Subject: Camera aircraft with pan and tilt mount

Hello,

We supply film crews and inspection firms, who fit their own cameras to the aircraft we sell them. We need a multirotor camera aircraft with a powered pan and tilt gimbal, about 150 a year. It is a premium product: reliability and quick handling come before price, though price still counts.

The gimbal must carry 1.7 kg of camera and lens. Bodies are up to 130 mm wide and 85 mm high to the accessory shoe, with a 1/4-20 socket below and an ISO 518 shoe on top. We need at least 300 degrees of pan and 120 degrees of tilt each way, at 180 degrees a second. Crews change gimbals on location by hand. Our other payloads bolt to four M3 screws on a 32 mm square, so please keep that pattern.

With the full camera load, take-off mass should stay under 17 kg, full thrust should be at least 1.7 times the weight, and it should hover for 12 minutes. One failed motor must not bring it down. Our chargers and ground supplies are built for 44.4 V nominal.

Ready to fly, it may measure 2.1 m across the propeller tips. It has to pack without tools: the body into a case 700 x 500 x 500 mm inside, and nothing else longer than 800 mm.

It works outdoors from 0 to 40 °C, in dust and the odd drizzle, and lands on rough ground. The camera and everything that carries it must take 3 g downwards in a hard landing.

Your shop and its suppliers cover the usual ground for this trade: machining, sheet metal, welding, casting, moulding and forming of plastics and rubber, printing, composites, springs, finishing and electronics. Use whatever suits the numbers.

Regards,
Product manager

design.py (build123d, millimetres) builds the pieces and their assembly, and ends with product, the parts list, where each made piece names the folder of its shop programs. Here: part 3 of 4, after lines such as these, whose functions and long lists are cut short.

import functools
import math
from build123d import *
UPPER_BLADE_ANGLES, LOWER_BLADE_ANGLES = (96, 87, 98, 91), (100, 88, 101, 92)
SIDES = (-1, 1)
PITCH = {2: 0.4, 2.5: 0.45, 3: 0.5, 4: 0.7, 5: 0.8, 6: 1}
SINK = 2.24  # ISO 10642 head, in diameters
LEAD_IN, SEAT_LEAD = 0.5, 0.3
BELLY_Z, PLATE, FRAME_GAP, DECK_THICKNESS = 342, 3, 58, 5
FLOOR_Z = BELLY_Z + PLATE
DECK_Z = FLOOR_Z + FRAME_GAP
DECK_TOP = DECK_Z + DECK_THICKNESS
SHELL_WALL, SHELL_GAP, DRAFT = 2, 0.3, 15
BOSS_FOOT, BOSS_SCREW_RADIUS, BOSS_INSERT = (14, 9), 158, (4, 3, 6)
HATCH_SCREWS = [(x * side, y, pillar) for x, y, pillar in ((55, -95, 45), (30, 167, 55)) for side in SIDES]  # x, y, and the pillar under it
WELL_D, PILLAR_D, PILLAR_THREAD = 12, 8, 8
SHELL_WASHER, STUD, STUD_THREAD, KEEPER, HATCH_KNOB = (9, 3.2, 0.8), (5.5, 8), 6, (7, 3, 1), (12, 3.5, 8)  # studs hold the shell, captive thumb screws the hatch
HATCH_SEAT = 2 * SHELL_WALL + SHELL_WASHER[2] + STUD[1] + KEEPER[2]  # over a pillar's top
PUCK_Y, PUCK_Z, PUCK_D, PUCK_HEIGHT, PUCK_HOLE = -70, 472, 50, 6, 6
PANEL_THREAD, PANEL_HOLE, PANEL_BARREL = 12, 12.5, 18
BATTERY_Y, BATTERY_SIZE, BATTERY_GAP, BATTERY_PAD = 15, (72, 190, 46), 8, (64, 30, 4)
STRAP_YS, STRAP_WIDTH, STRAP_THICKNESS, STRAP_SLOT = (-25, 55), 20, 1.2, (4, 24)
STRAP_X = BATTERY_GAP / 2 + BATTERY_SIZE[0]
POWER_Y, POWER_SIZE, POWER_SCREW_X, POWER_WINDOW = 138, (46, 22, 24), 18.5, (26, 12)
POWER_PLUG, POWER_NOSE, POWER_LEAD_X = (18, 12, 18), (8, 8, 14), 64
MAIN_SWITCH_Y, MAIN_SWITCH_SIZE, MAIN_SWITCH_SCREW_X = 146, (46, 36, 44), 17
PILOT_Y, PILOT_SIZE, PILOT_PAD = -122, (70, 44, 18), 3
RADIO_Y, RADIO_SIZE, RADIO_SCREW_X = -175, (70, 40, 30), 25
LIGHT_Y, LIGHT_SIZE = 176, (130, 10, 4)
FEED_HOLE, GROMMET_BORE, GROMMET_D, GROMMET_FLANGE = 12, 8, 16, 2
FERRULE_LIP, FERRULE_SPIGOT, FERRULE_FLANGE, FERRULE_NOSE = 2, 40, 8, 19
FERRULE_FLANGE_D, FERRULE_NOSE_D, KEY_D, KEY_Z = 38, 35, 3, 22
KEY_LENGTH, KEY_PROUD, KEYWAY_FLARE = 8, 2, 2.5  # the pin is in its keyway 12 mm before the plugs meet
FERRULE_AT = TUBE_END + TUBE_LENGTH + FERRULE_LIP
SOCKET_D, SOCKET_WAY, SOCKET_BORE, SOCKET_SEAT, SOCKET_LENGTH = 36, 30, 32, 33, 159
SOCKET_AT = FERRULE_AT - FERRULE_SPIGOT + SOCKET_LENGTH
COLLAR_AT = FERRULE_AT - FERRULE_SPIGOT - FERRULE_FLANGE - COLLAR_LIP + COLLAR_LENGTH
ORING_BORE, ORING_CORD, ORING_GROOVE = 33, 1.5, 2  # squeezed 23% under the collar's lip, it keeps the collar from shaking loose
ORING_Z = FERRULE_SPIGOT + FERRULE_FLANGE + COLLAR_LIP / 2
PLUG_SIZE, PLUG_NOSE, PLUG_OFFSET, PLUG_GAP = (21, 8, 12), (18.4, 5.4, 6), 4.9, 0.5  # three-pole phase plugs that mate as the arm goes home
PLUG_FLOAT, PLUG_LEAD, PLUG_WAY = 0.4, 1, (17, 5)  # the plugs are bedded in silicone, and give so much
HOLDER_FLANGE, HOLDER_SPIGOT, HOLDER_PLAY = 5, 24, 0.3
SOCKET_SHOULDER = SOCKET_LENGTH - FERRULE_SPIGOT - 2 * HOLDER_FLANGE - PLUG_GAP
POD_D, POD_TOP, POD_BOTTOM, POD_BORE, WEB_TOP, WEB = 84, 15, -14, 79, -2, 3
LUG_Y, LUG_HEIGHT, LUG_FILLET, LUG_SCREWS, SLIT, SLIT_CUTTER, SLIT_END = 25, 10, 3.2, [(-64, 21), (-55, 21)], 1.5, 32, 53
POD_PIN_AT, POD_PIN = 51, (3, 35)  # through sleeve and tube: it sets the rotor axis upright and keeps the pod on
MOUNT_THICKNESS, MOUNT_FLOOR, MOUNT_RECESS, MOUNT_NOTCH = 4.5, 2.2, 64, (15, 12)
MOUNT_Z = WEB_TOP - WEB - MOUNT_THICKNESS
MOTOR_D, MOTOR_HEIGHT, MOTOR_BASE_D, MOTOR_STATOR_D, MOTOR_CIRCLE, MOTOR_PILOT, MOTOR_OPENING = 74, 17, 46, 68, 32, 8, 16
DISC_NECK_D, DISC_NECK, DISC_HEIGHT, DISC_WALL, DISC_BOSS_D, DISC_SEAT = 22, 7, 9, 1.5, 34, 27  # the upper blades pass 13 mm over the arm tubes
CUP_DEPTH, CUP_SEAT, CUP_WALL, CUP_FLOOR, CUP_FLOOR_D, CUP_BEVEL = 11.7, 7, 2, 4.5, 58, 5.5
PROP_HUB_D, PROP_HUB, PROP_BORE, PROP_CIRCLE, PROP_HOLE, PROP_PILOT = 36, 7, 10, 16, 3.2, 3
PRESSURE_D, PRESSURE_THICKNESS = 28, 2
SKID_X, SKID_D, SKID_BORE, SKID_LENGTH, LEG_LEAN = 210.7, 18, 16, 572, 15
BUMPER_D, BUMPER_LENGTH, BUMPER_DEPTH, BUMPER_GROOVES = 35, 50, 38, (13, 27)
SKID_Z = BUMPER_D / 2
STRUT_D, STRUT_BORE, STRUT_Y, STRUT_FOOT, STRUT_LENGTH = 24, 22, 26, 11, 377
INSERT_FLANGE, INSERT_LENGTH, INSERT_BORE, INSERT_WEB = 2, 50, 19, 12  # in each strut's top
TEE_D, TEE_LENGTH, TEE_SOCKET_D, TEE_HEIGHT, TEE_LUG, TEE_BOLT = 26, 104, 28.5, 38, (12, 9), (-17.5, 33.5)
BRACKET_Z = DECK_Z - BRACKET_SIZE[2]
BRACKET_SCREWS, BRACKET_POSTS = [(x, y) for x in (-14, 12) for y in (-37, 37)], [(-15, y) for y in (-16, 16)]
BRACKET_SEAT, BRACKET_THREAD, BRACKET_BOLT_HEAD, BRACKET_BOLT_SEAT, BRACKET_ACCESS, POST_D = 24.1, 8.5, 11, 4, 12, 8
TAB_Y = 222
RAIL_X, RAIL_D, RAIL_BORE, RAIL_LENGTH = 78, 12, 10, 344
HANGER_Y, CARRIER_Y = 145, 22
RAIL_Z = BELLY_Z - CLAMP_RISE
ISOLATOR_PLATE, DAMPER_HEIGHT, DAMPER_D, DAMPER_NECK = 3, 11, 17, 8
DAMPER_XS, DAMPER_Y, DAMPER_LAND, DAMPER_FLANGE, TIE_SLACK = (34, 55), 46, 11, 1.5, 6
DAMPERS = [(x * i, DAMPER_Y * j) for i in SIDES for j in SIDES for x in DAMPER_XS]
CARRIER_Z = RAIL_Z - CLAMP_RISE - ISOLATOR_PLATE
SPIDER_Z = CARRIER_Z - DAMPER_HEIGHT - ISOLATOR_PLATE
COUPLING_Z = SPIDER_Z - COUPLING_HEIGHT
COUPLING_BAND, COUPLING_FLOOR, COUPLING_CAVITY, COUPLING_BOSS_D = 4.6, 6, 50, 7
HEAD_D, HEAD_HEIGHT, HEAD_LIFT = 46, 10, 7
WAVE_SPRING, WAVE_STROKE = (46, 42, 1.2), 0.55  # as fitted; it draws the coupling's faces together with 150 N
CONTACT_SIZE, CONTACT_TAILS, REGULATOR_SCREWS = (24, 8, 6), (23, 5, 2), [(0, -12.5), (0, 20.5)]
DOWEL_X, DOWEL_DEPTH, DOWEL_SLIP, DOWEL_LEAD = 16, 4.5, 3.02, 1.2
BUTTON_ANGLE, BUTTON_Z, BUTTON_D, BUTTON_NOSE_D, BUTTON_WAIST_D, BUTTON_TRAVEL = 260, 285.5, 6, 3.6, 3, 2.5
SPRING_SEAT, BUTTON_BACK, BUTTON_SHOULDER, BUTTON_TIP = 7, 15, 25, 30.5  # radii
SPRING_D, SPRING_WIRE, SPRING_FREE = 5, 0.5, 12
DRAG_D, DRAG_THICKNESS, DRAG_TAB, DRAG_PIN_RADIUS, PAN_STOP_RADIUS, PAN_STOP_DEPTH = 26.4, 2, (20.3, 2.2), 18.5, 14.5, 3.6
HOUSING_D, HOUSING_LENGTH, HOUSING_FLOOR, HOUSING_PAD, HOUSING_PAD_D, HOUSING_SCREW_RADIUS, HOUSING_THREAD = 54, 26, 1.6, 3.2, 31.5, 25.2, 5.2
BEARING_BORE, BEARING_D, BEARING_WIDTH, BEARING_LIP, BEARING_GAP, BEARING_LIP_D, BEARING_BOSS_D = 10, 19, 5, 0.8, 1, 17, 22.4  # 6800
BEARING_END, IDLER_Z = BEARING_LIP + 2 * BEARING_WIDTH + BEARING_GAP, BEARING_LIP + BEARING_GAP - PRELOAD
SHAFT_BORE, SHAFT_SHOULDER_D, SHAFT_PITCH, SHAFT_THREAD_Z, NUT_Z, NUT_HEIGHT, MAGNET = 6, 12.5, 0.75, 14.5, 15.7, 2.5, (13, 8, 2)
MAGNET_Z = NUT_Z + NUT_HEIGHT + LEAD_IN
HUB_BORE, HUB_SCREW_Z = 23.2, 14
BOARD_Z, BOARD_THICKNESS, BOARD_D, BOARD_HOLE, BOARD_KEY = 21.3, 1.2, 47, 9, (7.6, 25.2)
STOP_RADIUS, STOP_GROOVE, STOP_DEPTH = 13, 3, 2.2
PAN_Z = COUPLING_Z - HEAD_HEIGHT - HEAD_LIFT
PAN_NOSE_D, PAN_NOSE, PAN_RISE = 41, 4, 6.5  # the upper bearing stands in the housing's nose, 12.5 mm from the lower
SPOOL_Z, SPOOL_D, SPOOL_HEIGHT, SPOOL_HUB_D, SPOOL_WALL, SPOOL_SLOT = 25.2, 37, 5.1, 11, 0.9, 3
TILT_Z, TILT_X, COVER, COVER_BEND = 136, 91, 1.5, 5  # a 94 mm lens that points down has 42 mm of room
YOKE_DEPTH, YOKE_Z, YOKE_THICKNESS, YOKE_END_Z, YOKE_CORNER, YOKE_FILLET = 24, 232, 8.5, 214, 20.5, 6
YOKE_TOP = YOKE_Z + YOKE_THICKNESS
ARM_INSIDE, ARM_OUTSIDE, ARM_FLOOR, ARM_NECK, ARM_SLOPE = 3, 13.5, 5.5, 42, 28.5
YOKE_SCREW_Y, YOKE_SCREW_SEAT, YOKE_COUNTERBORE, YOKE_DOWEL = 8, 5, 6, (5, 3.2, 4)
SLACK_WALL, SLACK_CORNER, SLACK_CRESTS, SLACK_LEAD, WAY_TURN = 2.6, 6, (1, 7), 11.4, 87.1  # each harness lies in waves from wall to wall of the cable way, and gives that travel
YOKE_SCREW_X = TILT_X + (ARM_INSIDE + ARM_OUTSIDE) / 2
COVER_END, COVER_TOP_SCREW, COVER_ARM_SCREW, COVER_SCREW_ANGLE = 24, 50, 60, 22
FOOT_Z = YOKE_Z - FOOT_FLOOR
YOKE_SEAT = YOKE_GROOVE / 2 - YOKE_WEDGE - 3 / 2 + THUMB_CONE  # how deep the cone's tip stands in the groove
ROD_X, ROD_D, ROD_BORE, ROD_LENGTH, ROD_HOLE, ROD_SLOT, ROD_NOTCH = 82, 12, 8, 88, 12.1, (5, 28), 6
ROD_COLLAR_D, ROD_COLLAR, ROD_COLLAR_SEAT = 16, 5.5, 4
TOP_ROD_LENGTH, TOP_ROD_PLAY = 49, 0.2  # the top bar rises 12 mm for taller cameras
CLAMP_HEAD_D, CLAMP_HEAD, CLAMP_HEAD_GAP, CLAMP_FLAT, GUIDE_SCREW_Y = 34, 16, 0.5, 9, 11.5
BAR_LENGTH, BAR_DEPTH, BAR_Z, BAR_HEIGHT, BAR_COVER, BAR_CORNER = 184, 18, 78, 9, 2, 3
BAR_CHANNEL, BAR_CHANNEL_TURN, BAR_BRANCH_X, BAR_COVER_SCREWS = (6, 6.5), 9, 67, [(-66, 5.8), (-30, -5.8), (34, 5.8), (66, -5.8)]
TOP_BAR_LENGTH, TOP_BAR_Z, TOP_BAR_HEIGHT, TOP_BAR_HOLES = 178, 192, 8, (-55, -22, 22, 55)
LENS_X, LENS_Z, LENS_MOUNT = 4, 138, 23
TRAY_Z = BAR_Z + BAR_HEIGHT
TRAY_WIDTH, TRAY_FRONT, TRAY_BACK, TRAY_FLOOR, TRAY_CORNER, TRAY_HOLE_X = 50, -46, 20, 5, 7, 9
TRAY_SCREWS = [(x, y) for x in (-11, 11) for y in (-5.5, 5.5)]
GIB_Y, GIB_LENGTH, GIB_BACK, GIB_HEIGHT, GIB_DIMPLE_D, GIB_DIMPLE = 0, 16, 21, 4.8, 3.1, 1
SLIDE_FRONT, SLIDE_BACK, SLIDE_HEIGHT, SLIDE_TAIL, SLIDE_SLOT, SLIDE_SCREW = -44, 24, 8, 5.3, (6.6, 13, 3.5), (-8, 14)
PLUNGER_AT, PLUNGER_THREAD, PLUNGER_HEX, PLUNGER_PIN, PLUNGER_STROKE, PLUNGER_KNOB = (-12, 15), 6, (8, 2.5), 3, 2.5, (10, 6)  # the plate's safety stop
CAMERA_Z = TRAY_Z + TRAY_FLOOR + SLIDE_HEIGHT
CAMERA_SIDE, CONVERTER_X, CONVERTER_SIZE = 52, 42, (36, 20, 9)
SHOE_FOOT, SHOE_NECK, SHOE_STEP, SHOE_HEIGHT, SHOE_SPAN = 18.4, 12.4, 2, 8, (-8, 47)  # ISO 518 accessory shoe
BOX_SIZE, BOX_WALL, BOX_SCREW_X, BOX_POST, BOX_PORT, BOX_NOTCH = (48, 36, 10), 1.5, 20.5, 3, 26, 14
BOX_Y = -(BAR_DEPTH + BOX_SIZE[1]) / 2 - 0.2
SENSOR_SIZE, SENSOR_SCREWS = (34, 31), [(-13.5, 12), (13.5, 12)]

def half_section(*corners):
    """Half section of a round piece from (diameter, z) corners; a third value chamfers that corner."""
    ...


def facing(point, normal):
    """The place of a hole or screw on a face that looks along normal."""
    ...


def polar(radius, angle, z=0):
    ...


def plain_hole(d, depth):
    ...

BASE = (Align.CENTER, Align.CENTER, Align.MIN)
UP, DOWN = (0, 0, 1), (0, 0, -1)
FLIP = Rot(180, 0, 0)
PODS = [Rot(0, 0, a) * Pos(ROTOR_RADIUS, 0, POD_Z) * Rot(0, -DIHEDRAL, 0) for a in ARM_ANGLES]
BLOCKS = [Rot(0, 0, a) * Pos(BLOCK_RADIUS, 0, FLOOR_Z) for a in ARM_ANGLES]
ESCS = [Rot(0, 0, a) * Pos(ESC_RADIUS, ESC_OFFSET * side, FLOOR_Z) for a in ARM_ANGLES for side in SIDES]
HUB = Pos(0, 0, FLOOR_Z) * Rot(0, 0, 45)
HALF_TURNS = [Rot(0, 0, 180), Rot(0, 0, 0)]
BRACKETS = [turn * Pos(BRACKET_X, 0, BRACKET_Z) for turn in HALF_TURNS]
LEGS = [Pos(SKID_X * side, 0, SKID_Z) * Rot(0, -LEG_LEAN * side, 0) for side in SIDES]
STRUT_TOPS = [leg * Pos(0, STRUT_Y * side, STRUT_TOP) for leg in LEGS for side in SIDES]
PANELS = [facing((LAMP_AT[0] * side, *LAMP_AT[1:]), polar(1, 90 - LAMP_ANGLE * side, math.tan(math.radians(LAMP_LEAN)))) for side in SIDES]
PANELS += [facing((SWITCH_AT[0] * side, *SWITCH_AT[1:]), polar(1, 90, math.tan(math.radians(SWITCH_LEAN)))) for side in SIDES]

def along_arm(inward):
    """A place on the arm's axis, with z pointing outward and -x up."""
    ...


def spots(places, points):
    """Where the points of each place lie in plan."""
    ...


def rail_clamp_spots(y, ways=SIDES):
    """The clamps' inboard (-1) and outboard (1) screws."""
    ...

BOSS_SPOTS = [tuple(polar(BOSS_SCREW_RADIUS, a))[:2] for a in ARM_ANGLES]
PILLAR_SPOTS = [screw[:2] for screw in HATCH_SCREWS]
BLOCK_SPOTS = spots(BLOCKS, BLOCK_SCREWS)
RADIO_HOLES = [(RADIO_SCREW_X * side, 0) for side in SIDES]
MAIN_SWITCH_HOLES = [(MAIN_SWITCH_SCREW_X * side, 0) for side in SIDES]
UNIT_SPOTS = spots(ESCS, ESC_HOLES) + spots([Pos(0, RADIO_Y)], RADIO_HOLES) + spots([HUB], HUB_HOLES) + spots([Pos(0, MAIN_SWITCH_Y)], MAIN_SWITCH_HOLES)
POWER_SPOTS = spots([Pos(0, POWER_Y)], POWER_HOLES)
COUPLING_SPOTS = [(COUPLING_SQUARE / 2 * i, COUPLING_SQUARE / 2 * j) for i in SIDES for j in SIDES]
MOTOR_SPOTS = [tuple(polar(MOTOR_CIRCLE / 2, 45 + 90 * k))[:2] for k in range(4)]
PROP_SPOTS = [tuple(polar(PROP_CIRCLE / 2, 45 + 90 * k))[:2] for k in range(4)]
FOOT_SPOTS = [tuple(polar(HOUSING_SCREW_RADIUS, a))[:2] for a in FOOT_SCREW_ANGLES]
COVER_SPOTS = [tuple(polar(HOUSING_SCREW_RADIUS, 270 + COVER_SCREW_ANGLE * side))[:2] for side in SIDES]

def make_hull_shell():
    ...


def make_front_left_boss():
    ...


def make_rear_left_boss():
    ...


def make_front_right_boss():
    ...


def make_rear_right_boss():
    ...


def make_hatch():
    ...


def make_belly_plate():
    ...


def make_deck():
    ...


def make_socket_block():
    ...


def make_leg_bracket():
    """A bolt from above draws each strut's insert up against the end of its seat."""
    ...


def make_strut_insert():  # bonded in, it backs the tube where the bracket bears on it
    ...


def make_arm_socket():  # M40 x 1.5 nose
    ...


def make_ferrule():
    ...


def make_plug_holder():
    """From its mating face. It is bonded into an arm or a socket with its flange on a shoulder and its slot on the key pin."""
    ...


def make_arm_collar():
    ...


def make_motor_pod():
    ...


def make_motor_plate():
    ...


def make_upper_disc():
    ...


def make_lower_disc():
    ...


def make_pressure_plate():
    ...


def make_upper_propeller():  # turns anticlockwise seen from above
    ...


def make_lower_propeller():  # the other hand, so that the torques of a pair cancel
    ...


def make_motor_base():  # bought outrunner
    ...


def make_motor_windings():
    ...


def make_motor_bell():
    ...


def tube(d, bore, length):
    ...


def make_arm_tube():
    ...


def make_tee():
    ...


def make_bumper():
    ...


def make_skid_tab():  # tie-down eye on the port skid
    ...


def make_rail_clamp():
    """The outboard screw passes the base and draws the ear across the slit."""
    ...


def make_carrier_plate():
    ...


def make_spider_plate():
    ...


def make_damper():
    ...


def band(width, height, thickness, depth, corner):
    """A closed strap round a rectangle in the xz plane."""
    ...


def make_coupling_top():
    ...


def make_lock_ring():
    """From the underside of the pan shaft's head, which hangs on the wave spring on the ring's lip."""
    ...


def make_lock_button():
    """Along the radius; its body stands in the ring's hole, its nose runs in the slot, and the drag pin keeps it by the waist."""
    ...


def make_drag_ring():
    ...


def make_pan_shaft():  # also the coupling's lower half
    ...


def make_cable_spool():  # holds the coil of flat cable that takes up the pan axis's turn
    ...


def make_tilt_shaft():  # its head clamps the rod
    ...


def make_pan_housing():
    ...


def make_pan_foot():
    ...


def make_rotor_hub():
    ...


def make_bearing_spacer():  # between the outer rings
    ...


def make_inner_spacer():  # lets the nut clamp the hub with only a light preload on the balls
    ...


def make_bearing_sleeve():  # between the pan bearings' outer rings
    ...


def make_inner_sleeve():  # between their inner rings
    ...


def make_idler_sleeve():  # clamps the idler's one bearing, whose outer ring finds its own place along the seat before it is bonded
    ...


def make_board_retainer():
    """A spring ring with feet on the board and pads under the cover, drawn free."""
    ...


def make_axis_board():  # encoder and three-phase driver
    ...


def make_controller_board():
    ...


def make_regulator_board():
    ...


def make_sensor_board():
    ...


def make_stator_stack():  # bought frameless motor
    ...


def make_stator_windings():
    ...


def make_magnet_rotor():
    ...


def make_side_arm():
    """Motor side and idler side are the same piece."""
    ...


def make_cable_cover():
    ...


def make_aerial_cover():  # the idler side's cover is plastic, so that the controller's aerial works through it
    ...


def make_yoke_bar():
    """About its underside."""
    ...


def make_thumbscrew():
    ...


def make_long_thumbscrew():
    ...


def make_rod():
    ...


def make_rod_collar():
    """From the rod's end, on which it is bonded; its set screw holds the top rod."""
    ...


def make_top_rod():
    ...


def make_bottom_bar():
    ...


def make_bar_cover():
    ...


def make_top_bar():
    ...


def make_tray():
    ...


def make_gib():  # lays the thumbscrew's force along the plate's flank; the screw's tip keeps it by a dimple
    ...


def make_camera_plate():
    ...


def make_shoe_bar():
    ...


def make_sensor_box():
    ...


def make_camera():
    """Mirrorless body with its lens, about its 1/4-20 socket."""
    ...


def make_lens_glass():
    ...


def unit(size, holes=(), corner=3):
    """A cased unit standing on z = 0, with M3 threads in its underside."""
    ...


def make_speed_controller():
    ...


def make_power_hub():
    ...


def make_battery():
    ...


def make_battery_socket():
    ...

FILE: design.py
def make_battery_plug():
    """From its mating face, with ribs for the fingers."""
    with BuildPart() as plug:
        Box(*POWER_PLUG, align=(Align.MIN, Align.CENTER, Align.CENTER))
        Box(*POWER_NOSE, align=(Align.MAX, Align.CENTER, Align.CENTER))
        chamfer(plug.edges().group_by(Axis.X)[0], PLUG_LEAD)
        with Locations((POWER_PLUG[0] / 2, 0, 0)):
            with GridLocations(4, POWER_PLUG[1], 3, 2):
                Cylinder(1, POWER_PLUG[2], mode=Mode.SUBTRACT)
    return plug.part


def make_plunger_body():  # from the face that seats on the tray
    with BuildPart() as body:
        add(nut(PLUNGER_PIN + 0.1, *PLUNGER_HEX))
        with Locations(FLIP):
            add(tube(PLUNGER_THREAD, PLUNGER_PIN + 0.1, TRAY_FLOOR - 0.2))
    return body.part


def make_plunger_pin():
    tip, knob = 0.2 - TRAY_FLOOR - PLUNGER_STROKE, PLUNGER_HEX[1]
    with BuildPart() as pin:
        revolve(half_section((0, tip), (PLUNGER_PIN, tip, 0.3), (PLUNGER_PIN, knob), (PLUNGER_HEX[0] - 1, knob), (PLUNGER_HEX[0] - 1, knob + PLUNGER_KNOB[1] / 2), (PLUNGER_KNOB[0], knob + PLUNGER_KNOB[1] / 2),
                             (PLUNGER_KNOB[0], knob + PLUNGER_KNOB[1], 1), (0, knob + PLUNGER_KNOB[1])), Axis.Z)
    return pin.part


def phase_connector(nose, mode):
    """Half of a three-pole bullet connector, from its mating face."""
    with BuildPart() as half:
        with BuildSketch():
            SlotOverall(*PLUG_SIZE[:2], rotation=90)
        extrude(amount=PLUG_SIZE[2])
        with BuildSketch():
            SlotOverall(*nose[:2], rotation=90)
        extrude(amount=nose[2], mode=mode)
        mouth = half.faces().sort_by(Axis.Z)[0]
        chamfer(*((mouth.edges(), PLUG_LEAD) if mode == Mode.ADD else (mouth.inner_wires()[0].edges(), LEAD_IN)))
    return half.part


def make_phase_plug():
    return phase_connector((*PLUG_NOSE[:2], -PLUG_NOSE[2]), Mode.ADD)


def make_phase_socket():
    return phase_connector([size + 0.2 for size in PLUG_NOSE], Mode.SUBTRACT)


def make_o_ring():
    with BuildPart() as ring:
        Torus((ORING_BORE + ORING_CORD) / 2, ORING_CORD / 2)
    return ring.part


def make_grommet():
    with BuildPart() as grommet:
        with Locations((0, 0, 0), (0, 0, -PLATE - GROMMET_FLANGE)):
            Cylinder(GROMMET_D / 2, GROMMET_FLANGE, align=BASE)
        fillet(grommet.edges().filter_by(GeomType.CIRCLE), 0.4 * GROMMET_FLANGE)
        with Locations((0, 0, -PLATE)):
            Cylinder(FEED_HOLE / 2, PLATE, align=BASE)
        Cylinder(GROMMET_BORE / 2, 4 * PLATE, mode=Mode.SUBTRACT)
    return grommet.part


def make_positioning_puck():
    with BuildPart() as puck:
        revolve(half_section((0, 0), (PUCK_D, 0), (PUCK_D, PUCK_HEIGHT, 2), (0, PUCK_HEIGHT)), Axis.Z)
    return puck.part


def panel_unit(height):
    """Lamp or button with an M12 x 1 barrel, about its bezel's underside."""
    with BuildPart() as piece:
        revolve(half_section((0, -PANEL_BARREL), (PANEL_THREAD, -PANEL_BARREL), (PANEL_THREAD, 0), (18, 0), (18, height, height / 2), (0, height)), Axis.Z)
    return piece.part


def screw(d, length, head, socket_top):
    """A screw whose head has these corners, with a hexagon socket."""
    with BuildPart() as piece:
        revolve(half_section((0, -length), (d, -length, 0.12 * d), *head), Axis.Z)
        with BuildSketch(Plane.XY.offset(socket_top)):
            RegularPolygon(0.3 * d, 6, major_radius=False)
        extrude(amount=-0.4 * d, mode=Mode.SUBTRACT)
    return piece.part


def cap_screw(d, length):  # ISO 4762
    head = {2: 3.8, 3: 5.5, 4: 7, 5: 8.5}[d]
    return screw(d, length, [(d, 0), (head, 0), (head, d, 0.1 * d), (0, d)], d)


def button_screw(d, length):  # ISO 7380
    return screw(d, length, [(d, 0), (1.9 * d, 0), (1.9 * d, 0.1 * d), (1.55 * d, 0.35 * d), (0.8 * d, 0.55 * d), (0, 0.55 * d)], 0.55 * d)


def pan_screw(d, length, head, height):  # ISO 7045, ISO 7049
    return screw(d, length, [(d, 0), (head, 0), (head, height, height / 2), (0, height)], height)


def sunk_screw(d, length):  # ISO 10642
    return screw(d, length, [(d, (1 - SINK) * d / 2), (SINK * d, 0), (0, 0)], 0)


def set_screw(d, length):  # ISO 4026
    return screw(d, length, [(d, 0), (0, 0)], 0)


def dowel(d, length):  # ISO 2338, ISO 8734
    with BuildPart() as pin:
        revolve(half_section((0, 0), (d, 0, 0.1 * d), (d, length, 0.1 * d), (0, length)), Axis.Z)
    return pin.part


def nut(d, flats, height):
    with BuildPart() as piece:
        with BuildSketch():
            RegularPolygon(flats / 2, 6, major_radius=False)
            Circle(d / 2, mode=Mode.SUBTRACT)
        extrude(amount=height)
    return piece.part


def make_button_spring():  # drawn at its fitted length
    return tube(SPRING_D, SPRING_D - 2 * SPRING_WIRE, BUTTON_BACK - SPRING_SEAT)


def pillar(length):  # M3 at both ends
    with BuildPart() as piece:
        Cylinder(PILLAR_D / 2, length, align=BASE)
        with Locations((0, 0, length), facing((0, 0, 0), DOWN)):
            plain_hole(3, PILLAR_THREAD)
    return piece.part


def make_boss_insert():  # heat-set, M3
    d, thread, length = BOSS_INSERT
    with BuildPart() as insert:
        revolve(half_section((thread, -length), (d, -length), (d, 0), (thread, 0)), Axis.Z)
    return insert.part

def make_hatch_stud():  # male-female standoff, M3 at both ends
    flats, length = STUD
    core, undercut = 3 - 1.3 * PITCH[3], -1.5 * PITCH[3]
    with BuildPart() as stud:
        revolve(half_section((0, -STUD_THREAD), (3, -STUD_THREAD, 0.3), (3, undercut), (core, undercut), (core, 0), (1.18 * flats, 0, 0.08 * flats), (1.18 * flats, length, 0.08 * flats),
                             (3, length), (3, length - STUD_THREAD), (0, length - STUD_THREAD)), Axis.Z)
        with BuildSketch():
            RegularPolygon(flats / 2, 6, major_radius=False, rotation=30)
        extrude(amount=length, both=True, mode=Mode.INTERSECT)
    return stud.part


def make_hatch_screw():  # knurled, M3
    d, height, length = HATCH_KNOB
    with BuildPart() as piece:
        revolve(half_section((0, -length), (3, -length, 0.3), (3, 0), (d, 0, 0.3), (d, height, LEAD_IN), (0, height)), Axis.Z)
    return piece.part


def make_camera_screw():  # 1/4-20
    return pan_screw(6.35, 9.5, 12, 3)


# ======== Helpers for the product's description

def names(piece, *numbers):
    return [f"{piece}-{n}" for n in numbers]


def each(places, piece):
    return [place * piece for place in places]


def above(places, z):
    return [place * Pos(0, 0, z) for place in places]


def direction(place, way=(0, 0, 1)):
    return [round(v, 5) for v in (place * Pos(*way)).position - place.position]


def point(place, at=(0, 0, 0)):
    return [round(v, 3) for v in (place * Pos(*at)).position]


def put(copies, way, travel):
    return {"put": [copies] if isinstance(copies, str) else copies, "from": list(way), "travel": travel}


def drive_in(piece, places, numbers=None, travel=30):
    """Steps that put screws in along their own axes; parallel ones share a step."""
    steps = {}
    for n in numbers or range(1, len(places) + 1):
        steps.setdefault(tuple(round(v, 4) + 0.0 for v in direction(places[n - 1])), []).append(f"{piece}-{n}")
    return [put(copies, way, travel) for way, copies in steps.items()]


def group(name, steps, way, travel):
    return [{"group": name, "steps": steps}, put("@" + name, way, travel)]


def cable(d, finish, *corners):
    """A cable through (body, point) corners, each rounded to 3.2 diameters."""
    points, through = [Vector(*p) for _, p in corners], []
    for k, (body, _) in enumerate(corners):
        before = (points[k] - points[k - 1]).normalized() if k else None
        after = (points[k + 1] - points[k]).normalized() if k + 1 < len(points) else None
        if before is None or after is None or before.get_angle(after) < 0.1:
            stations = [(points[k], after if before is None else before)]
        else:
            lead = 3.2 * d * math.tan(math.radians(before.get_angle(after)) / 2)
            stations = [(points[k] - before * lead, before), (points[k] + after * lead, after)]
        through += [[body, [round(v, 2) for v in p], [round(v, 3) for v in way]] for p, way in stations]
    return {"d": d, "finish": finish, "through": through}


def frame_cable(d, finish, *points):
    return cable(d, finish, *[("frame", p) for p in points])


def waves(x, side, crests):
    """Corners in plan of a harness that runs from x toward one side, across the yoke's cable way and back at 45 degrees."""
    ys = [(SLACK_CORNER if 0 < k <= crests else SLACK_WALL) * side * (-1) ** k for k in range(crests + 2)]
    return [(x + side * sum(abs(a - b) for a, b in zip(ys[:k], ys[1:])), y) for k, y in enumerate(ys)]


def threads(d, pitch, places, depth, male=False):
    """Threads that start at each place and run against its z."""
    return [{"male": male, "d": d, "pitch": pitch, "from": point(p), "to": point(p, (0, 0, -depth))} for p in places]


def underside(points):
    return [facing((x, y, 0), DOWN) for x, y in points]


if __name__ == "__main__":
    # ---- Frame and landing gear
    def on_belly(points):
        return [facing((x, y, BELLY_Z), DOWN) for x, y in points]

    def rail_clamps(y, base):
        return [Plane((RAIL_X * i, y * j, RAIL_Z), x_dir=(i, 0, 0), z_dir=(0, -i * base, 0)).location for i in SIDES for j in SIDES]

    frame_screws = on_belly(BLOCK_SPOTS) + [Pos(x, y, DECK_TOP) for x, y in BLOCK_SPOTS + spots(BRACKETS, BRACKET_SCREWS)]
    unit_screws, deck_screws = on_belly(UNIT_SPOTS), [facing((x, y, DECK_Z), DOWN) for x, y in POWER_SPOTS + PILLAR_SPOTS]
    post_screws, socket_bolts = on_belly(spots(BRACKETS, BRACKET_POSTS)), on_belly(spots(BLOCKS, [(0, 0)]))
    strut_bolts, boss_screws = [top * Pos(0, 0, BRACKET_BOLT_SEAT) for top in STRUT_TOPS], on_belly(BOSS_SPOTS)
    pillars, wells = [Pos(x, y, DECK_TOP) for x, y in PILLAR_SPOTS], [Pos(x, y, DECK_TOP + length + SHELL_WALL) for x, y, length in HATCH_SCREWS]
    studs, hatch_screws = above(wells, SHELL_WASHER[2]), above(wells, HATCH_SEAT - SHELL_WALL)
    short_pillar, long_pillar = HATCH_SCREWS[0][2], HATCH_SCREWS[2][2]
    battery_plugs = [Pos(0, POWER_Y, DECK_TOP + POWER_SIZE[2] - POWER_PLUG[2] / 2) * turn * Pos(POWER_SIZE[0] / 2, 0, 0) for turn in HALF_TURNS]
    bays, strapped = [Pos((BATTERY_GAP + BATTERY_SIZE[0]) / 2 * i, BATTERY_Y, DECK_TOP) for i in SIDES], DECK_THICKNESS + BATTERY_PAD[2] + BATTERY_SIZE[2]
    pads = [bay * Pos(0, y - BATTERY_Y, 0) for bay in bays for y in STRAP_YS]
    tee_bolts = [leg * facing((TEE_BOLT[0], (STRUT_Y + TEE_LUG[0] / 2) * j, TEE_BOLT[1]), (0, j, 0)) for leg in LEGS for j in SIDES]
    tee_nuts = [p * Pos(0, 0, -TEE_LUG[0]) * FLIP for p in tee_bolts]
    bumpers = [leg * facing((0, (SKID_LENGTH / 2 - BUMPER_DEPTH) * j, 0), (0, j, 0)) for leg in LEGS for j in SIDES]
    clamps = rail_clamps(HANGER_Y, 1) + rail_clamps(CARRIER_Y, -1)
    clamp_screws, rail_screws = ([Pos(x, y, FLOOR_Z) for x, y in rail_clamp_spots(HANGER_Y, [way])] + [facing((x, y, CARRIER_Z), DOWN) for x, y in rail_clamp_spots(CARRIER_Y, [way])] for way in SIDES)
    ties = [Pos(sum(DAMPER_XS) / 2 * i, DAMPER_Y * j, CARRIER_Z - (DAMPER_HEIGHT + TIE_SLACK) / 2) for i in SIDES for j in SIDES]
    coupling_screws = [Pos(x, y, SPIDER_Z + ISOLATOR_PLATE) for x, y in COUPLING_SPOTS]
    panel_nuts = [p * Pos(0, 0, -SHELL_WALL) * FLIP for p in PANELS]

    # ---- Rotors: the upper four, then the lower four
    motors = [pod * Pos(0, 0, WEB_TOP) for pod in PODS] + [pod * Pos(0, 0, MOUNT_Z) * FLIP * Rot(0, 0, 45) for pod in PODS]
    hubs = ([pod * Pos(0, 0, WEB_TOP) * Rot(0, 0, a) for pod, a in zip(PODS, UPPER_BLADE_ANGLES)]
            + [pod * Pos(0, 0, MOUNT_Z) * Rot(0, 0, a) * FLIP for pod, a in zip(PODS, LOWER_BLADE_ANGLES)])
    seats = [hub * Pos(0, 0, MOTOR_HEIGHT + (DISC_SEAT if k < 4 else CUP_SEAT)) for k, hub in enumerate(hubs)]
    prop_screws = [seat * Pos(x, y, PROP_HUB + PRESSURE_THICKNESS) for seat in seats for x, y in PROP_SPOTS]
    motor_screws = [motor * facing((x, y, -(WEB if k < 4 else MOUNT_FLOOR)), DOWN) for k, motor in enumerate(motors) for x, y in MOTOR_SPOTS]
    plate_screws = [pod * facing((0, POD_D / 2 * j, MOUNT_Z + MOUNT_THICKNESS / 2), (0, j, 0)) for pod in PODS for j in SIDES]
    pinch_screws = [pod * Pos(x, y, LUG_HEIGHT / 2) for pod in PODS for x, y in LUG_SCREWS]
    keys = [pod * along_arm(at) * facing((KEY_LENGTH - KEY_PROUD - SOCKET_SEAT / 2, 0, z), (-1, 0, 0)) for at, z in ((FERRULE_AT, KEY_Z), (SOCKET_AT, SOCKET_SHOULDER - KEY_Z)) for pod in PODS]
    pod_pins = [pod * Pos(-POD_PIN_AT, 0, -POD_PIN[1] / 2) for pod in PODS]
    mating = FERRULE_AT + HOLDER_FLANGE
    holders = [pod * along_arm(mating) for pod in PODS] + [pod * along_arm(mating + PLUG_GAP) * FLIP for pod in PODS]
    phase_plugs = [holder * Pos(PLUG_OFFSET * side, 0, 0) for holder in holders for side in SIDES]

    # ---- Gimbal joints: pan, tilt motor, tilt idler
    side_arms = [turn * Plane((TILT_X, 0, TILT_Z), x_dir=(0, 1, 0), z_dir=(1, 0, 0)).location for turn in HALF_TURNS]
    tilt_shafts = [Plane((TILT_X * i, 0, TILT_Z), x_dir=(0, 1, 0), z_dir=(i, 0, 0)).location for i in SIDES]
    joints = [Pos(0, 0, PAN_Z) * FLIP, *side_arms]
    bearing_seats = [(0, BEARING_LIP - PAN_RISE), (0, BEARING_END - BEARING_WIDTH), (1, BEARING_LIP), (1, BEARING_END - BEARING_WIDTH), (2, IDLER_Z)]
    bearings = [joints[k] * Pos(0, 0, z) for k, z in bearing_seats]
    rotor_hubs = [joints[0] * Rot(0, 0, 180), joints[1]]
    hub_screws = [h * facing((0, BEARING_BORE / 2 + 6, HUB_SCREW_Z), (0, 1, 0)) for h in rotor_hubs]
    button = facing((0, 0, BUTTON_Z), polar(1, BUTTON_ANGLE))
    stop_pins = [Pos(polar(PAN_STOP_RADIUS, BUTTON_ANGLE, PAN_Z + PAN_NOSE - PAN_STOP_DEPTH)), tilt_shafts[0] * Pos(STOP_RADIUS, 0, -CLAMP_HEAD_GAP - 4)]
    foot_screws = [facing((x, y, FOOT_Z), DOWN) for x, y in FOOT_SPOTS]
    yoke_screws = [Pos(YOKE_SCREW_X * i, YOKE_SCREW_Y * j, YOKE_END_Z + YOKE_SCREW_SEAT) for i in SIDES for j in SIDES]
    cover_screws = [arm * p for arm in side_arms for p in [*[Pos(x, y, HOUSING_LENGTH + COVER) for x, y in COVER_SPOTS], *[Pos(YOKE_SCREW_Y * j, COVER_ARM_SCREW, ARM_OUTSIDE + COVER) for j in SIDES],
                                                           *[facing((YOKE_SCREW_Y * j, YOKE_TOP + COVER - TILT_Z, COVER_TOP_SCREW - TILT_X), (0, 1, 0)) for j in SIDES]]]
    box = Pos(LENS_X, BOX_Y, TRAY_Z - BOX_SIZE[2])
    board_screws = [Pos(x, y, COUPLING_Z + COUPLING_FLOOR + BOARD_THICKNESS) for x, y in REGULATOR_SCREWS] + [box * Pos(x, y, BOX_POST + BOARD_THICKNESS) for x, y in SENSOR_SCREWS]
    box_screws = [box * facing((BOX_SCREW_X * i, 6, 0), DOWN) for i in SIDES]
    tray_screws = [Pos(LENS_X + x, y, TRAY_Z + TRAY_FLOOR) for x, y in TRAY_SCREWS]
    bar_screws = [facing((x, y, BAR_Z - BAR_COVER), DOWN) for x, y in BAR_COVER_SCREWS]
    gib, plunger = Pos(LENS_X, GIB_Y, TRAY_Z + TRAY_FLOOR), facing((LENS_X + PLUNGER_AT[0], PLUNGER_AT[1], TRAY_Z), DOWN)
    thumbscrews = [facing((ROD_X * i, -ROD_D / 2, TILT_Z), (0, -1, 0)) for i in SIDES] + [gib * facing((GIB_BACK - GIB_DIMPLE, 0, GIB_HEIGHT / 2), (1, 0, 0))]
    set_screws = [facing((ROD_X * i, -BAR_DEPTH / 2, BAR_Z + BAR_HEIGHT / 2), (0, -1, 0)) for i in SIDES]
    guide_screws = [facing((ROD_X * i, -CLAMP_FLAT, TILT_Z + GUIDE_SCREW_Y * j), (0, -1, 0)) for i in SIDES for j in SIDES]
    rod_screws = [facing((ROD_X * i, (TOP_ROD_PLAY - ROD_BORE) / 2 - 4, z), (0, -1, 0)) for z in (BAR_Z + ROD_LENGTH + ROD_COLLAR / 2, TOP_BAR_Z + TOP_BAR_HEIGHT / 2) for i in SIDES]
    converter = Pos(CONVERTER_X, (BAR_DEPTH + CONVERTER_SIZE[1]) / 2, TRAY_Z - 1 - CONVERTER_SIZE[2])
    lens = facing((LENS_X, -LENS_MOUNT, LENS_Z), (0, -1, 0))

    assembly = Compound(children=[
        Pos(0, 0, BELLY_Z) * make_belly_plate(),  # Belly plate-1
        Pos(0, 0, DECK_Z) * make_deck(),  # Deck-1
        Pos() * make_hull_shell(),  # Hull shell-1
        Pos() * make_front_right_boss(),  # Front right boss-1
        Pos() * make_front_left_boss(),  # Front left boss-1
        Pos() * make_rear_left_boss(),  # Rear left boss-1
        Pos() * make_rear_right_boss(),  # Rear right boss-1
        *each(above(boss_screws, -PLATE), make_boss_insert()),  # Boss insert
        *each(boss_screws, button_screw(3, 8)),  # Boss screw
        Pos() * make_hatch(),  # Hatch-1
        *each(BLOCKS, make_socket_block()),  # Socket block
        *each(BRACKETS, make_leg_bracket()),  # Leg bracket
        *each(above(post_screws, -PLATE - BRACKET_Z + FLOOR_Z), tube(POST_D, 4.3, BRACKET_Z - FLOOR_Z)),  # Post
        *each(frame_screws, button_screw(4, 10)),  # Frame screw
        *each(post_screws, cap_screw(4, 35)),  # Post screw
        *each(socket_bolts, button_screw(5, 25)),  # Socket bolt
        *each(strut_bolts, cap_screw(5, 16)),  # Strut bolt
        *each(pillars[:2], pillar(short_pillar)),  # Front pillar
        *each(pillars[2:], pillar(long_pillar)),  # Rear pillar
        *each(wells, tube(*SHELL_WASHER)),  # Shell washer
        *each(studs, make_hatch_stud()),  # Hatch stud
        *each(above(studs, STUD[1]), tube(*KEEPER)),  # Keeper
        *each(hatch_screws, make_hatch_screw()),  # Hatch screw
        *each(pads, unit(BATTERY_PAD)),  # Battery pad
        *each(above(bays, BATTERY_PAD[2]), make_battery()),  # Battery
        *each([Pos(0, y, DECK_Z + strapped / 2) for y in STRAP_YS], band(2 * STRAP_X, strapped, STRAP_THICKNESS, STRAP_WIDTH, 0.1)),  # Battery strap
        Pos(0, POWER_Y, DECK_TOP) * make_battery_socket(),  # Battery socket-1
        *each(battery_plugs, make_battery_plug()),  # Battery plug
        Pos(0, MAIN_SWITCH_Y, FLOOR_Z) * unit(MAIN_SWITCH_SIZE, MAIN_SWITCH_HOLES),  # Main switch-1
        HUB * make_power_hub(),  # Distribution board-1
        Pos(0, 0, FLOOR_Z) * make_grommet(),  # Grommet-1
        *each(ESCS, make_speed_controller()),  # Speed controller
        Pos(0, RADIO_Y, FLOOR_Z) * unit(RADIO_SIZE, RADIO_HOLES),  # Radio-1
        Pos(0, PILOT_Y, DECK_TOP) * unit((*PILOT_SIZE[:2], PILOT_PAD)),  # Damping pad-1
        Pos(0, PILOT_Y, DECK_TOP + PILOT_PAD) * unit(PILOT_SIZE),  # Flight controller-1
        Pos(0, PUCK_Y, PUCK_Z) * make_positioning_puck(),  # Positioning puck-1
        Pos(0, LIGHT_Y, BELLY_Z - LIGHT_SIZE[2]) * unit(LIGHT_SIZE),  # Light strip-1
        *each(PANELS[:2], panel_unit(5)),  # Tail lamp
        PANELS[2] * panel_unit(2),  # Power button-1
        PANELS[3] * panel_unit(2),  # Arming button-1
        *each(panel_nuts, nut(PANEL_THREAD, 14, 2)),  # Panel nut
        *each(unit_screws, button_screw(3, 8)),  # Unit screw
        *each(deck_screws, button_screw(3, 10)),  # Deck screw
        *each([pod * along_arm(SOCKET_AT) for pod in PODS], make_arm_socket()),  # Arm socket
        *each([pod * along_arm(FERRULE_AT) for pod in PODS], make_ferrule()),  # Ferrule
        *each([pod * along_arm(COLLAR_AT) for pod in PODS], make_arm_collar()),  # Arm collar
        *each([pod * along_arm(FERRULE_AT - FERRULE_LIP) for pod in PODS], make_arm_tube()),  # Arm tube
        *each(keys, dowel(KEY_D, KEY_LENGTH)),  # Key pin
        *each([pod * along_arm(FERRULE_AT - ORING_Z) for pod in PODS], make_o_ring()),  # O-ring
        *each(holders, make_plug_holder()),  # Plug holder
        *each(phase_plugs[:8], make_phase_plug()),  # Phase plug
        *each(phase_plugs[8:], make_phase_socket()),  # Phase socket
        *each(PODS, make_motor_pod()),  # Motor pod
        *each(pinch_screws, cap_screw(3, 10)),  # Pinch screw
        *each(pod_pins, dowel(*POD_PIN)),  # Pod pin
        *each(above(PODS, MOUNT_Z), make_motor_plate()),  # Motor plate
        *each(plate_screws, sunk_screw(2.5, 8)),  # Plate screw
        *each(motors, make_motor_base()),  # Motor base
        *each(motors, make_motor_windings()),  # Motor windings
        *each(hubs, make_motor_bell()),  # Motor bell
        *each(motor_screws, button_screw(4, 8)),  # Motor screw
        *each(above(hubs[:4], MOTOR_HEIGHT), make_upper_disc()),  # Upper disc
        *each(above(hubs[4:], MOTOR_HEIGHT), make_lower_disc()),  # Lower disc
        *each(seats[:4], make_upper_propeller()),  # Upper propeller
        *each([seat * Pos(0, 0, PROP_HUB) * FLIP for seat in seats[4:]], make_lower_propeller()),  # Lower propeller
        *each(above(seats, PROP_HUB), make_pressure_plate()),  # Pressure plate
        *each(prop_screws[:16], cap_screw(3, 40)),  # Upper propeller screw
        *each(prop_screws[16:], button_screw(3, 20)),  # Lower propeller screw
        *each([leg * Pos(0, STRUT_Y * j, STRUT_FOOT) for leg in LEGS for j in SIDES], tube(STRUT_D, STRUT_BORE, STRUT_LENGTH)),  # Strut
        *each(above(STRUT_TOPS, -INSERT_FLANGE), make_strut_insert()),  # Strut insert
        *each(LEGS, make_tee()),  # Tee
        *each(tee_bolts, cap_screw(3, 16)),  # Tee bolt
        *each(tee_nuts, nut(3, 5.5, 4)),  # Tee nut
        *each([leg * facing((0, -SKID_LENGTH / 2, 0), (0, 1, 0)) for leg in LEGS], tube(SKID_D, SKID_BORE, SKID_LENGTH)),  # Skid
        *each(bumpers, make_bumper()),  # Bumper
        Pos(SKID_X, TAB_Y, SKID_Z) * make_skid_tab(),  # Skid tab-1
        *each([facing((RAIL_X * i, -RAIL_LENGTH / 2, RAIL_Z), (0, 1, 0)) for i in SIDES], tube(RAIL_D, RAIL_BORE, RAIL_LENGTH)),  # Rail
        *each(clamps, make_rail_clamp()),  # Rail clamp
        *each(clamp_screws, button_screw(3, 8)),  # Clamp screw
        *each(rail_screws, button_screw(3, 20)),  # Rail screw
        Pos(0, 0, CARRIER_Z) * make_carrier_plate(),  # Carrier plate-1
        Pos(0, 0, SPIDER_Z) * make_spider_plate(),  # Spider plate-1
        *each([Pos(x, y, SPIDER_Z + ISOLATOR_PLATE) for x, y in DAMPERS], make_damper()),  # Damper
        *each(ties, band(DAMPER_XS[1] - DAMPER_XS[0] - 3.8, DAMPER_HEIGHT + 2 * (ISOLATOR_PLATE + DAMPER_FLANGE) + TIE_SLACK, 1, 2.5, 0.1)),  # Safety tie
        *each(coupling_screws, button_screw(3, 8)),  # Coupling screw
        Pos(0, 0, COUPLING_Z) * make_coupling_top(),  # Coupling top-1
        Pos(0, 0, COUPLING_Z + COUPLING_FLOOR) * make_regulator_board(),  # Regulator board-1
        Pos(0, 0, COUPLING_Z) * unit(CONTACT_SIZE, corner=2),  # Contact socket-1
        Pos(0, 0, COUPLING_Z - CONTACT_SIZE[2]) * unit(CONTACT_SIZE, corner=2),  # Contact plug-1
        *each([Pos(DOWEL_X * i, 0, COUPLING_Z - DOWEL_DEPTH) for i in SIDES], dowel(3, 8)),  # Coupling dowel
        Pos(0, 0, PAN_Z + HEAD_LIFT) * make_lock_ring(),  # Lock ring-1
        Pos(0, 0, PAN_Z + HEAD_LIFT - WAVE_SPRING[2]) * tube(*WAVE_SPRING),  # Wave spring-1
        button * make_lock_button(),  # Lock button-1
        button * Pos(0, 0, SPRING_SEAT) * make_button_spring(),  # Button spring-1
        Pos(polar(DRAG_PIN_RADIUS, BUTTON_ANGLE, PAN_Z + PAN_NOSE + 0.5)) * dowel(2, 6),  # Drag pin-1
        Pos(0, 0, PAN_Z + PAN_NOSE + 0.05) * Rot(0, 0, BUTTON_ANGLE - 180) * make_drag_ring(),  # Drag ring-1
        *each(stop_pins, dowel(2, 6)),  # Stop pin
        joints[0] * make_pan_shaft(),  # Pan shaft-1
        joints[0] * Pos(0, 0, SPOOL_Z) * make_cable_spool(),  # Cable spool-1
        joints[0] * make_pan_housing(),  # Pan housing-1
        Pos(0, 0, FOOT_Z) * make_pan_foot(),  # Pan foot-1
        *each(foot_screws, pan_screw(2, 16, 4, 1.6)),  # Foot screw
        facing((0, YOKE_SEAT - YOKE_DEPTH / 2, YOKE_Z + YOKE_THICKNESS / 2), (0, -1, 0)) * make_long_thumbscrew(),  # Long thumbscrew-1
        Pos(0, 0, YOKE_Z) * make_yoke_bar(),  # Yoke bar-1
        *each(side_arms, make_side_arm()),  # Side arm
        side_arms[0] * make_cable_cover(),  # Cable cover-1
        side_arms[1] * make_aerial_cover(),  # Aerial cover-1
        *each(above(yoke_screws, -YOKE_SCREW_SEAT - YOKE_DOWEL[2] / 2), tube(*YOKE_DOWEL)),  # Yoke dowel
        *each(yoke_screws, cap_screw(3, 16)),  # Yoke screw
        *each(cover_screws, pan_screw(2, 6, 4, 1.6)),  # Cover screw
        *each(tilt_shafts, make_tilt_shaft()),  # Tilt shaft
        *each(bearings, tube(12.9, BEARING_BORE, BEARING_WIDTH)),  # Inner ring
        *each(bearings, tube(BEARING_D, 13.1, BEARING_WIDTH)),  # Outer ring
        bearings[0] * Pos(0, 0, BEARING_WIDTH) * make_bearing_sleeve(),  # Bearing sleeve-1
        bearings[0] * Pos(0, 0, BEARING_WIDTH) * make_inner_sleeve(),  # Inner sleeve-1
        bearings[2] * Pos(0, 0, BEARING_WIDTH) * make_bearing_spacer(),  # Bearing spacer-1
        *each([bearings[2] * Pos(0, 0, BEARING_WIDTH), joints[2] * Pos(0, 0, BEARING_LIP)], make_inner_spacer()),  # Inner spacer
        *each(rotor_hubs, make_rotor_hub()),  # Rotor hub
        *each(hub_screws, set_screw(2, 6)),  # Hub screw
        bearings[4] * Pos(0, 0, BEARING_WIDTH) * make_idler_sleeve(),  # Idler sleeve-1
        *each(above(joints, NUT_Z), nut(BEARING_BORE, 12, NUT_HEIGHT)),  # Preload nut
        *each(joints[:2], make_stator_stack()),  # Stator stack
        *each(joints[:2], make_stator_windings()),  # Stator windings
        *each(joints[:2], make_magnet_rotor()),  # Magnet rotor
        *each(above(joints[:2], MAGNET_Z), tube(*MAGNET)),  # Encoder magnet
        *each(above(joints[:2], BOARD_Z), make_axis_board()),  # Axis board
        joints[2] * Pos(0, 0, BOARD_Z) * make_controller_board(),  # Controller board-1
        *each(above(joints, BOARD_Z + BOARD_THICKNESS), make_board_retainer()),  # Board retainer
        *each([turn * Pos(ROD_X, 0, BAR_Z) for turn in HALF_TURNS], make_rod()),  # Rod
        *each([Pos(ROD_X * i, 0, BAR_Z + ROD_LENGTH) for i in SIDES], make_rod_collar()),  # Rod collar
        *each([Pos(ROD_X * i, 0, TOP_BAR_Z + TOP_BAR_HEIGHT - TOP_ROD_LENGTH) for i in SIDES], make_top_rod()),  # Top rod
        *each(rod_screws, set_screw(3, 4)),  # Rod screw
        *each(set_screws, set_screw(3, 3)),  # Set screw
        *each(guide_screws, set_screw(2, 3)),  # Guide screw
        *each(thumbscrews, make_thumbscrew()),  # Thumbscrew
        Pos(0, 0, BAR_Z) * make_bottom_bar(),  # Bottom bar-1

        Pos(0, 0, BAR_Z - BAR_COVER) * make_bar_cover(),  # Bar cover-1
        *each(bar_screws, sunk_screw(2, 6)),  # Bar screw
        Pos(0, 0, TOP_BAR_Z) * make_top_bar(),  # Top bar-1
        Pos(LENS_X, 0, TOP_BAR_Z - SHOE_HEIGHT) * make_shoe_bar(),  # Shoe bar-1
        Pos(LENS_X, 0, TOP_BAR_Z + TOP_BAR_HEIGHT) * button_screw(4, 12),  # Top screw-1
        Pos(LENS_X, 0, TRAY_Z) * make_tray(),  # Tray-1
        *each(tray_screws, sunk_screw(2.5, 10)),  # Tray screw
        gib * make_gib(),  # Gib-1
        plunger * make_plunger_body(),  # Plunger body-1
        plunger * make_plunger_pin(),  # Plunger pin-1
        converter * unit(CONVERTER_SIZE, corner=1),  # Video converter-1
        box * make_sensor_box(),  # Sensor box-1
        box * Pos(0, 0, BOX_POST) * make_sensor_board(),  # Sensor board-1
        *each(board_screws, pan_screw(2, 4, 4, 1.6)),  # Board screw
        *each(box_screws, sunk_screw(2, 14)),  # Box screw
        Pos(LENS_X, 0, TRAY_Z + TRAY_FLOOR) * make_camera_plate(),  # Camera plate-1
        facing((LENS_X, 0, TRAY_Z + TRAY_FLOOR + SLIDE_SLOT[2]), DOWN) * make_camera_screw(),  # Camera screw-1
        Pos(LENS_X, 0, CAMERA_Z) * make_camera(),  # Camera-1
        lens * make_lens_glass(),  # Lens glass-1
    ])

    # ---- Pieces
    def made(name, material="aluminium 6061-T6", finish="black anodised", **more):
        return {name: {"folder": name.lower().replace(" ", "_"), "material": material, "finish": finish, **more}}

    def bought(name, what, material=None, finish="blackened steel", grams=None, **more):
        return {name: {"bought": what, "finish": finish, **({"material": material, "grams": grams} if material else {}), **more}}

    CARBON, NYLON, CASE = "#232326 plastic", "#1d1d1f plastic", "black plastic"
    ROTOR_MOTOR = "flat brushless outrunner motor 6808, 100 KV, 12S, 1.5 N m peak at 20 A"
    GIMBAL_MOTOR = "frameless torque motor 46 x 12, bore 26, 0.3 N m, 0.85 N m peak at 3.5 A, 14.5 V winding"
    CAMERA = "mirrorless full-frame camera with 35 mm lens and its own battery"
    CONTACTS = "floating spring contact pair, 36 ways of 1 A"
    PLUNGER = "index plunger M6, sprung pin 3 mm, stroke 2.5 mm, with knob"
    BOSSES = [f"{corner} boss" for corner in ("Front right", "Front left", "Rear left", "Rear right")]
    PHASES = "three-pole bullet connector MR60, 30 A, 60 A peak"
    barrel = threads(PANEL_THREAD, 1, [Pos()], PANEL_BARREL, male=True)
    shaft_thread = threads(BEARING_BORE, SHAFT_PITCH, [Pos(0, 0, MAGNET_Z)], MAGNET_Z - SHAFT_THREAD_Z, male=True)
    pieces = {}
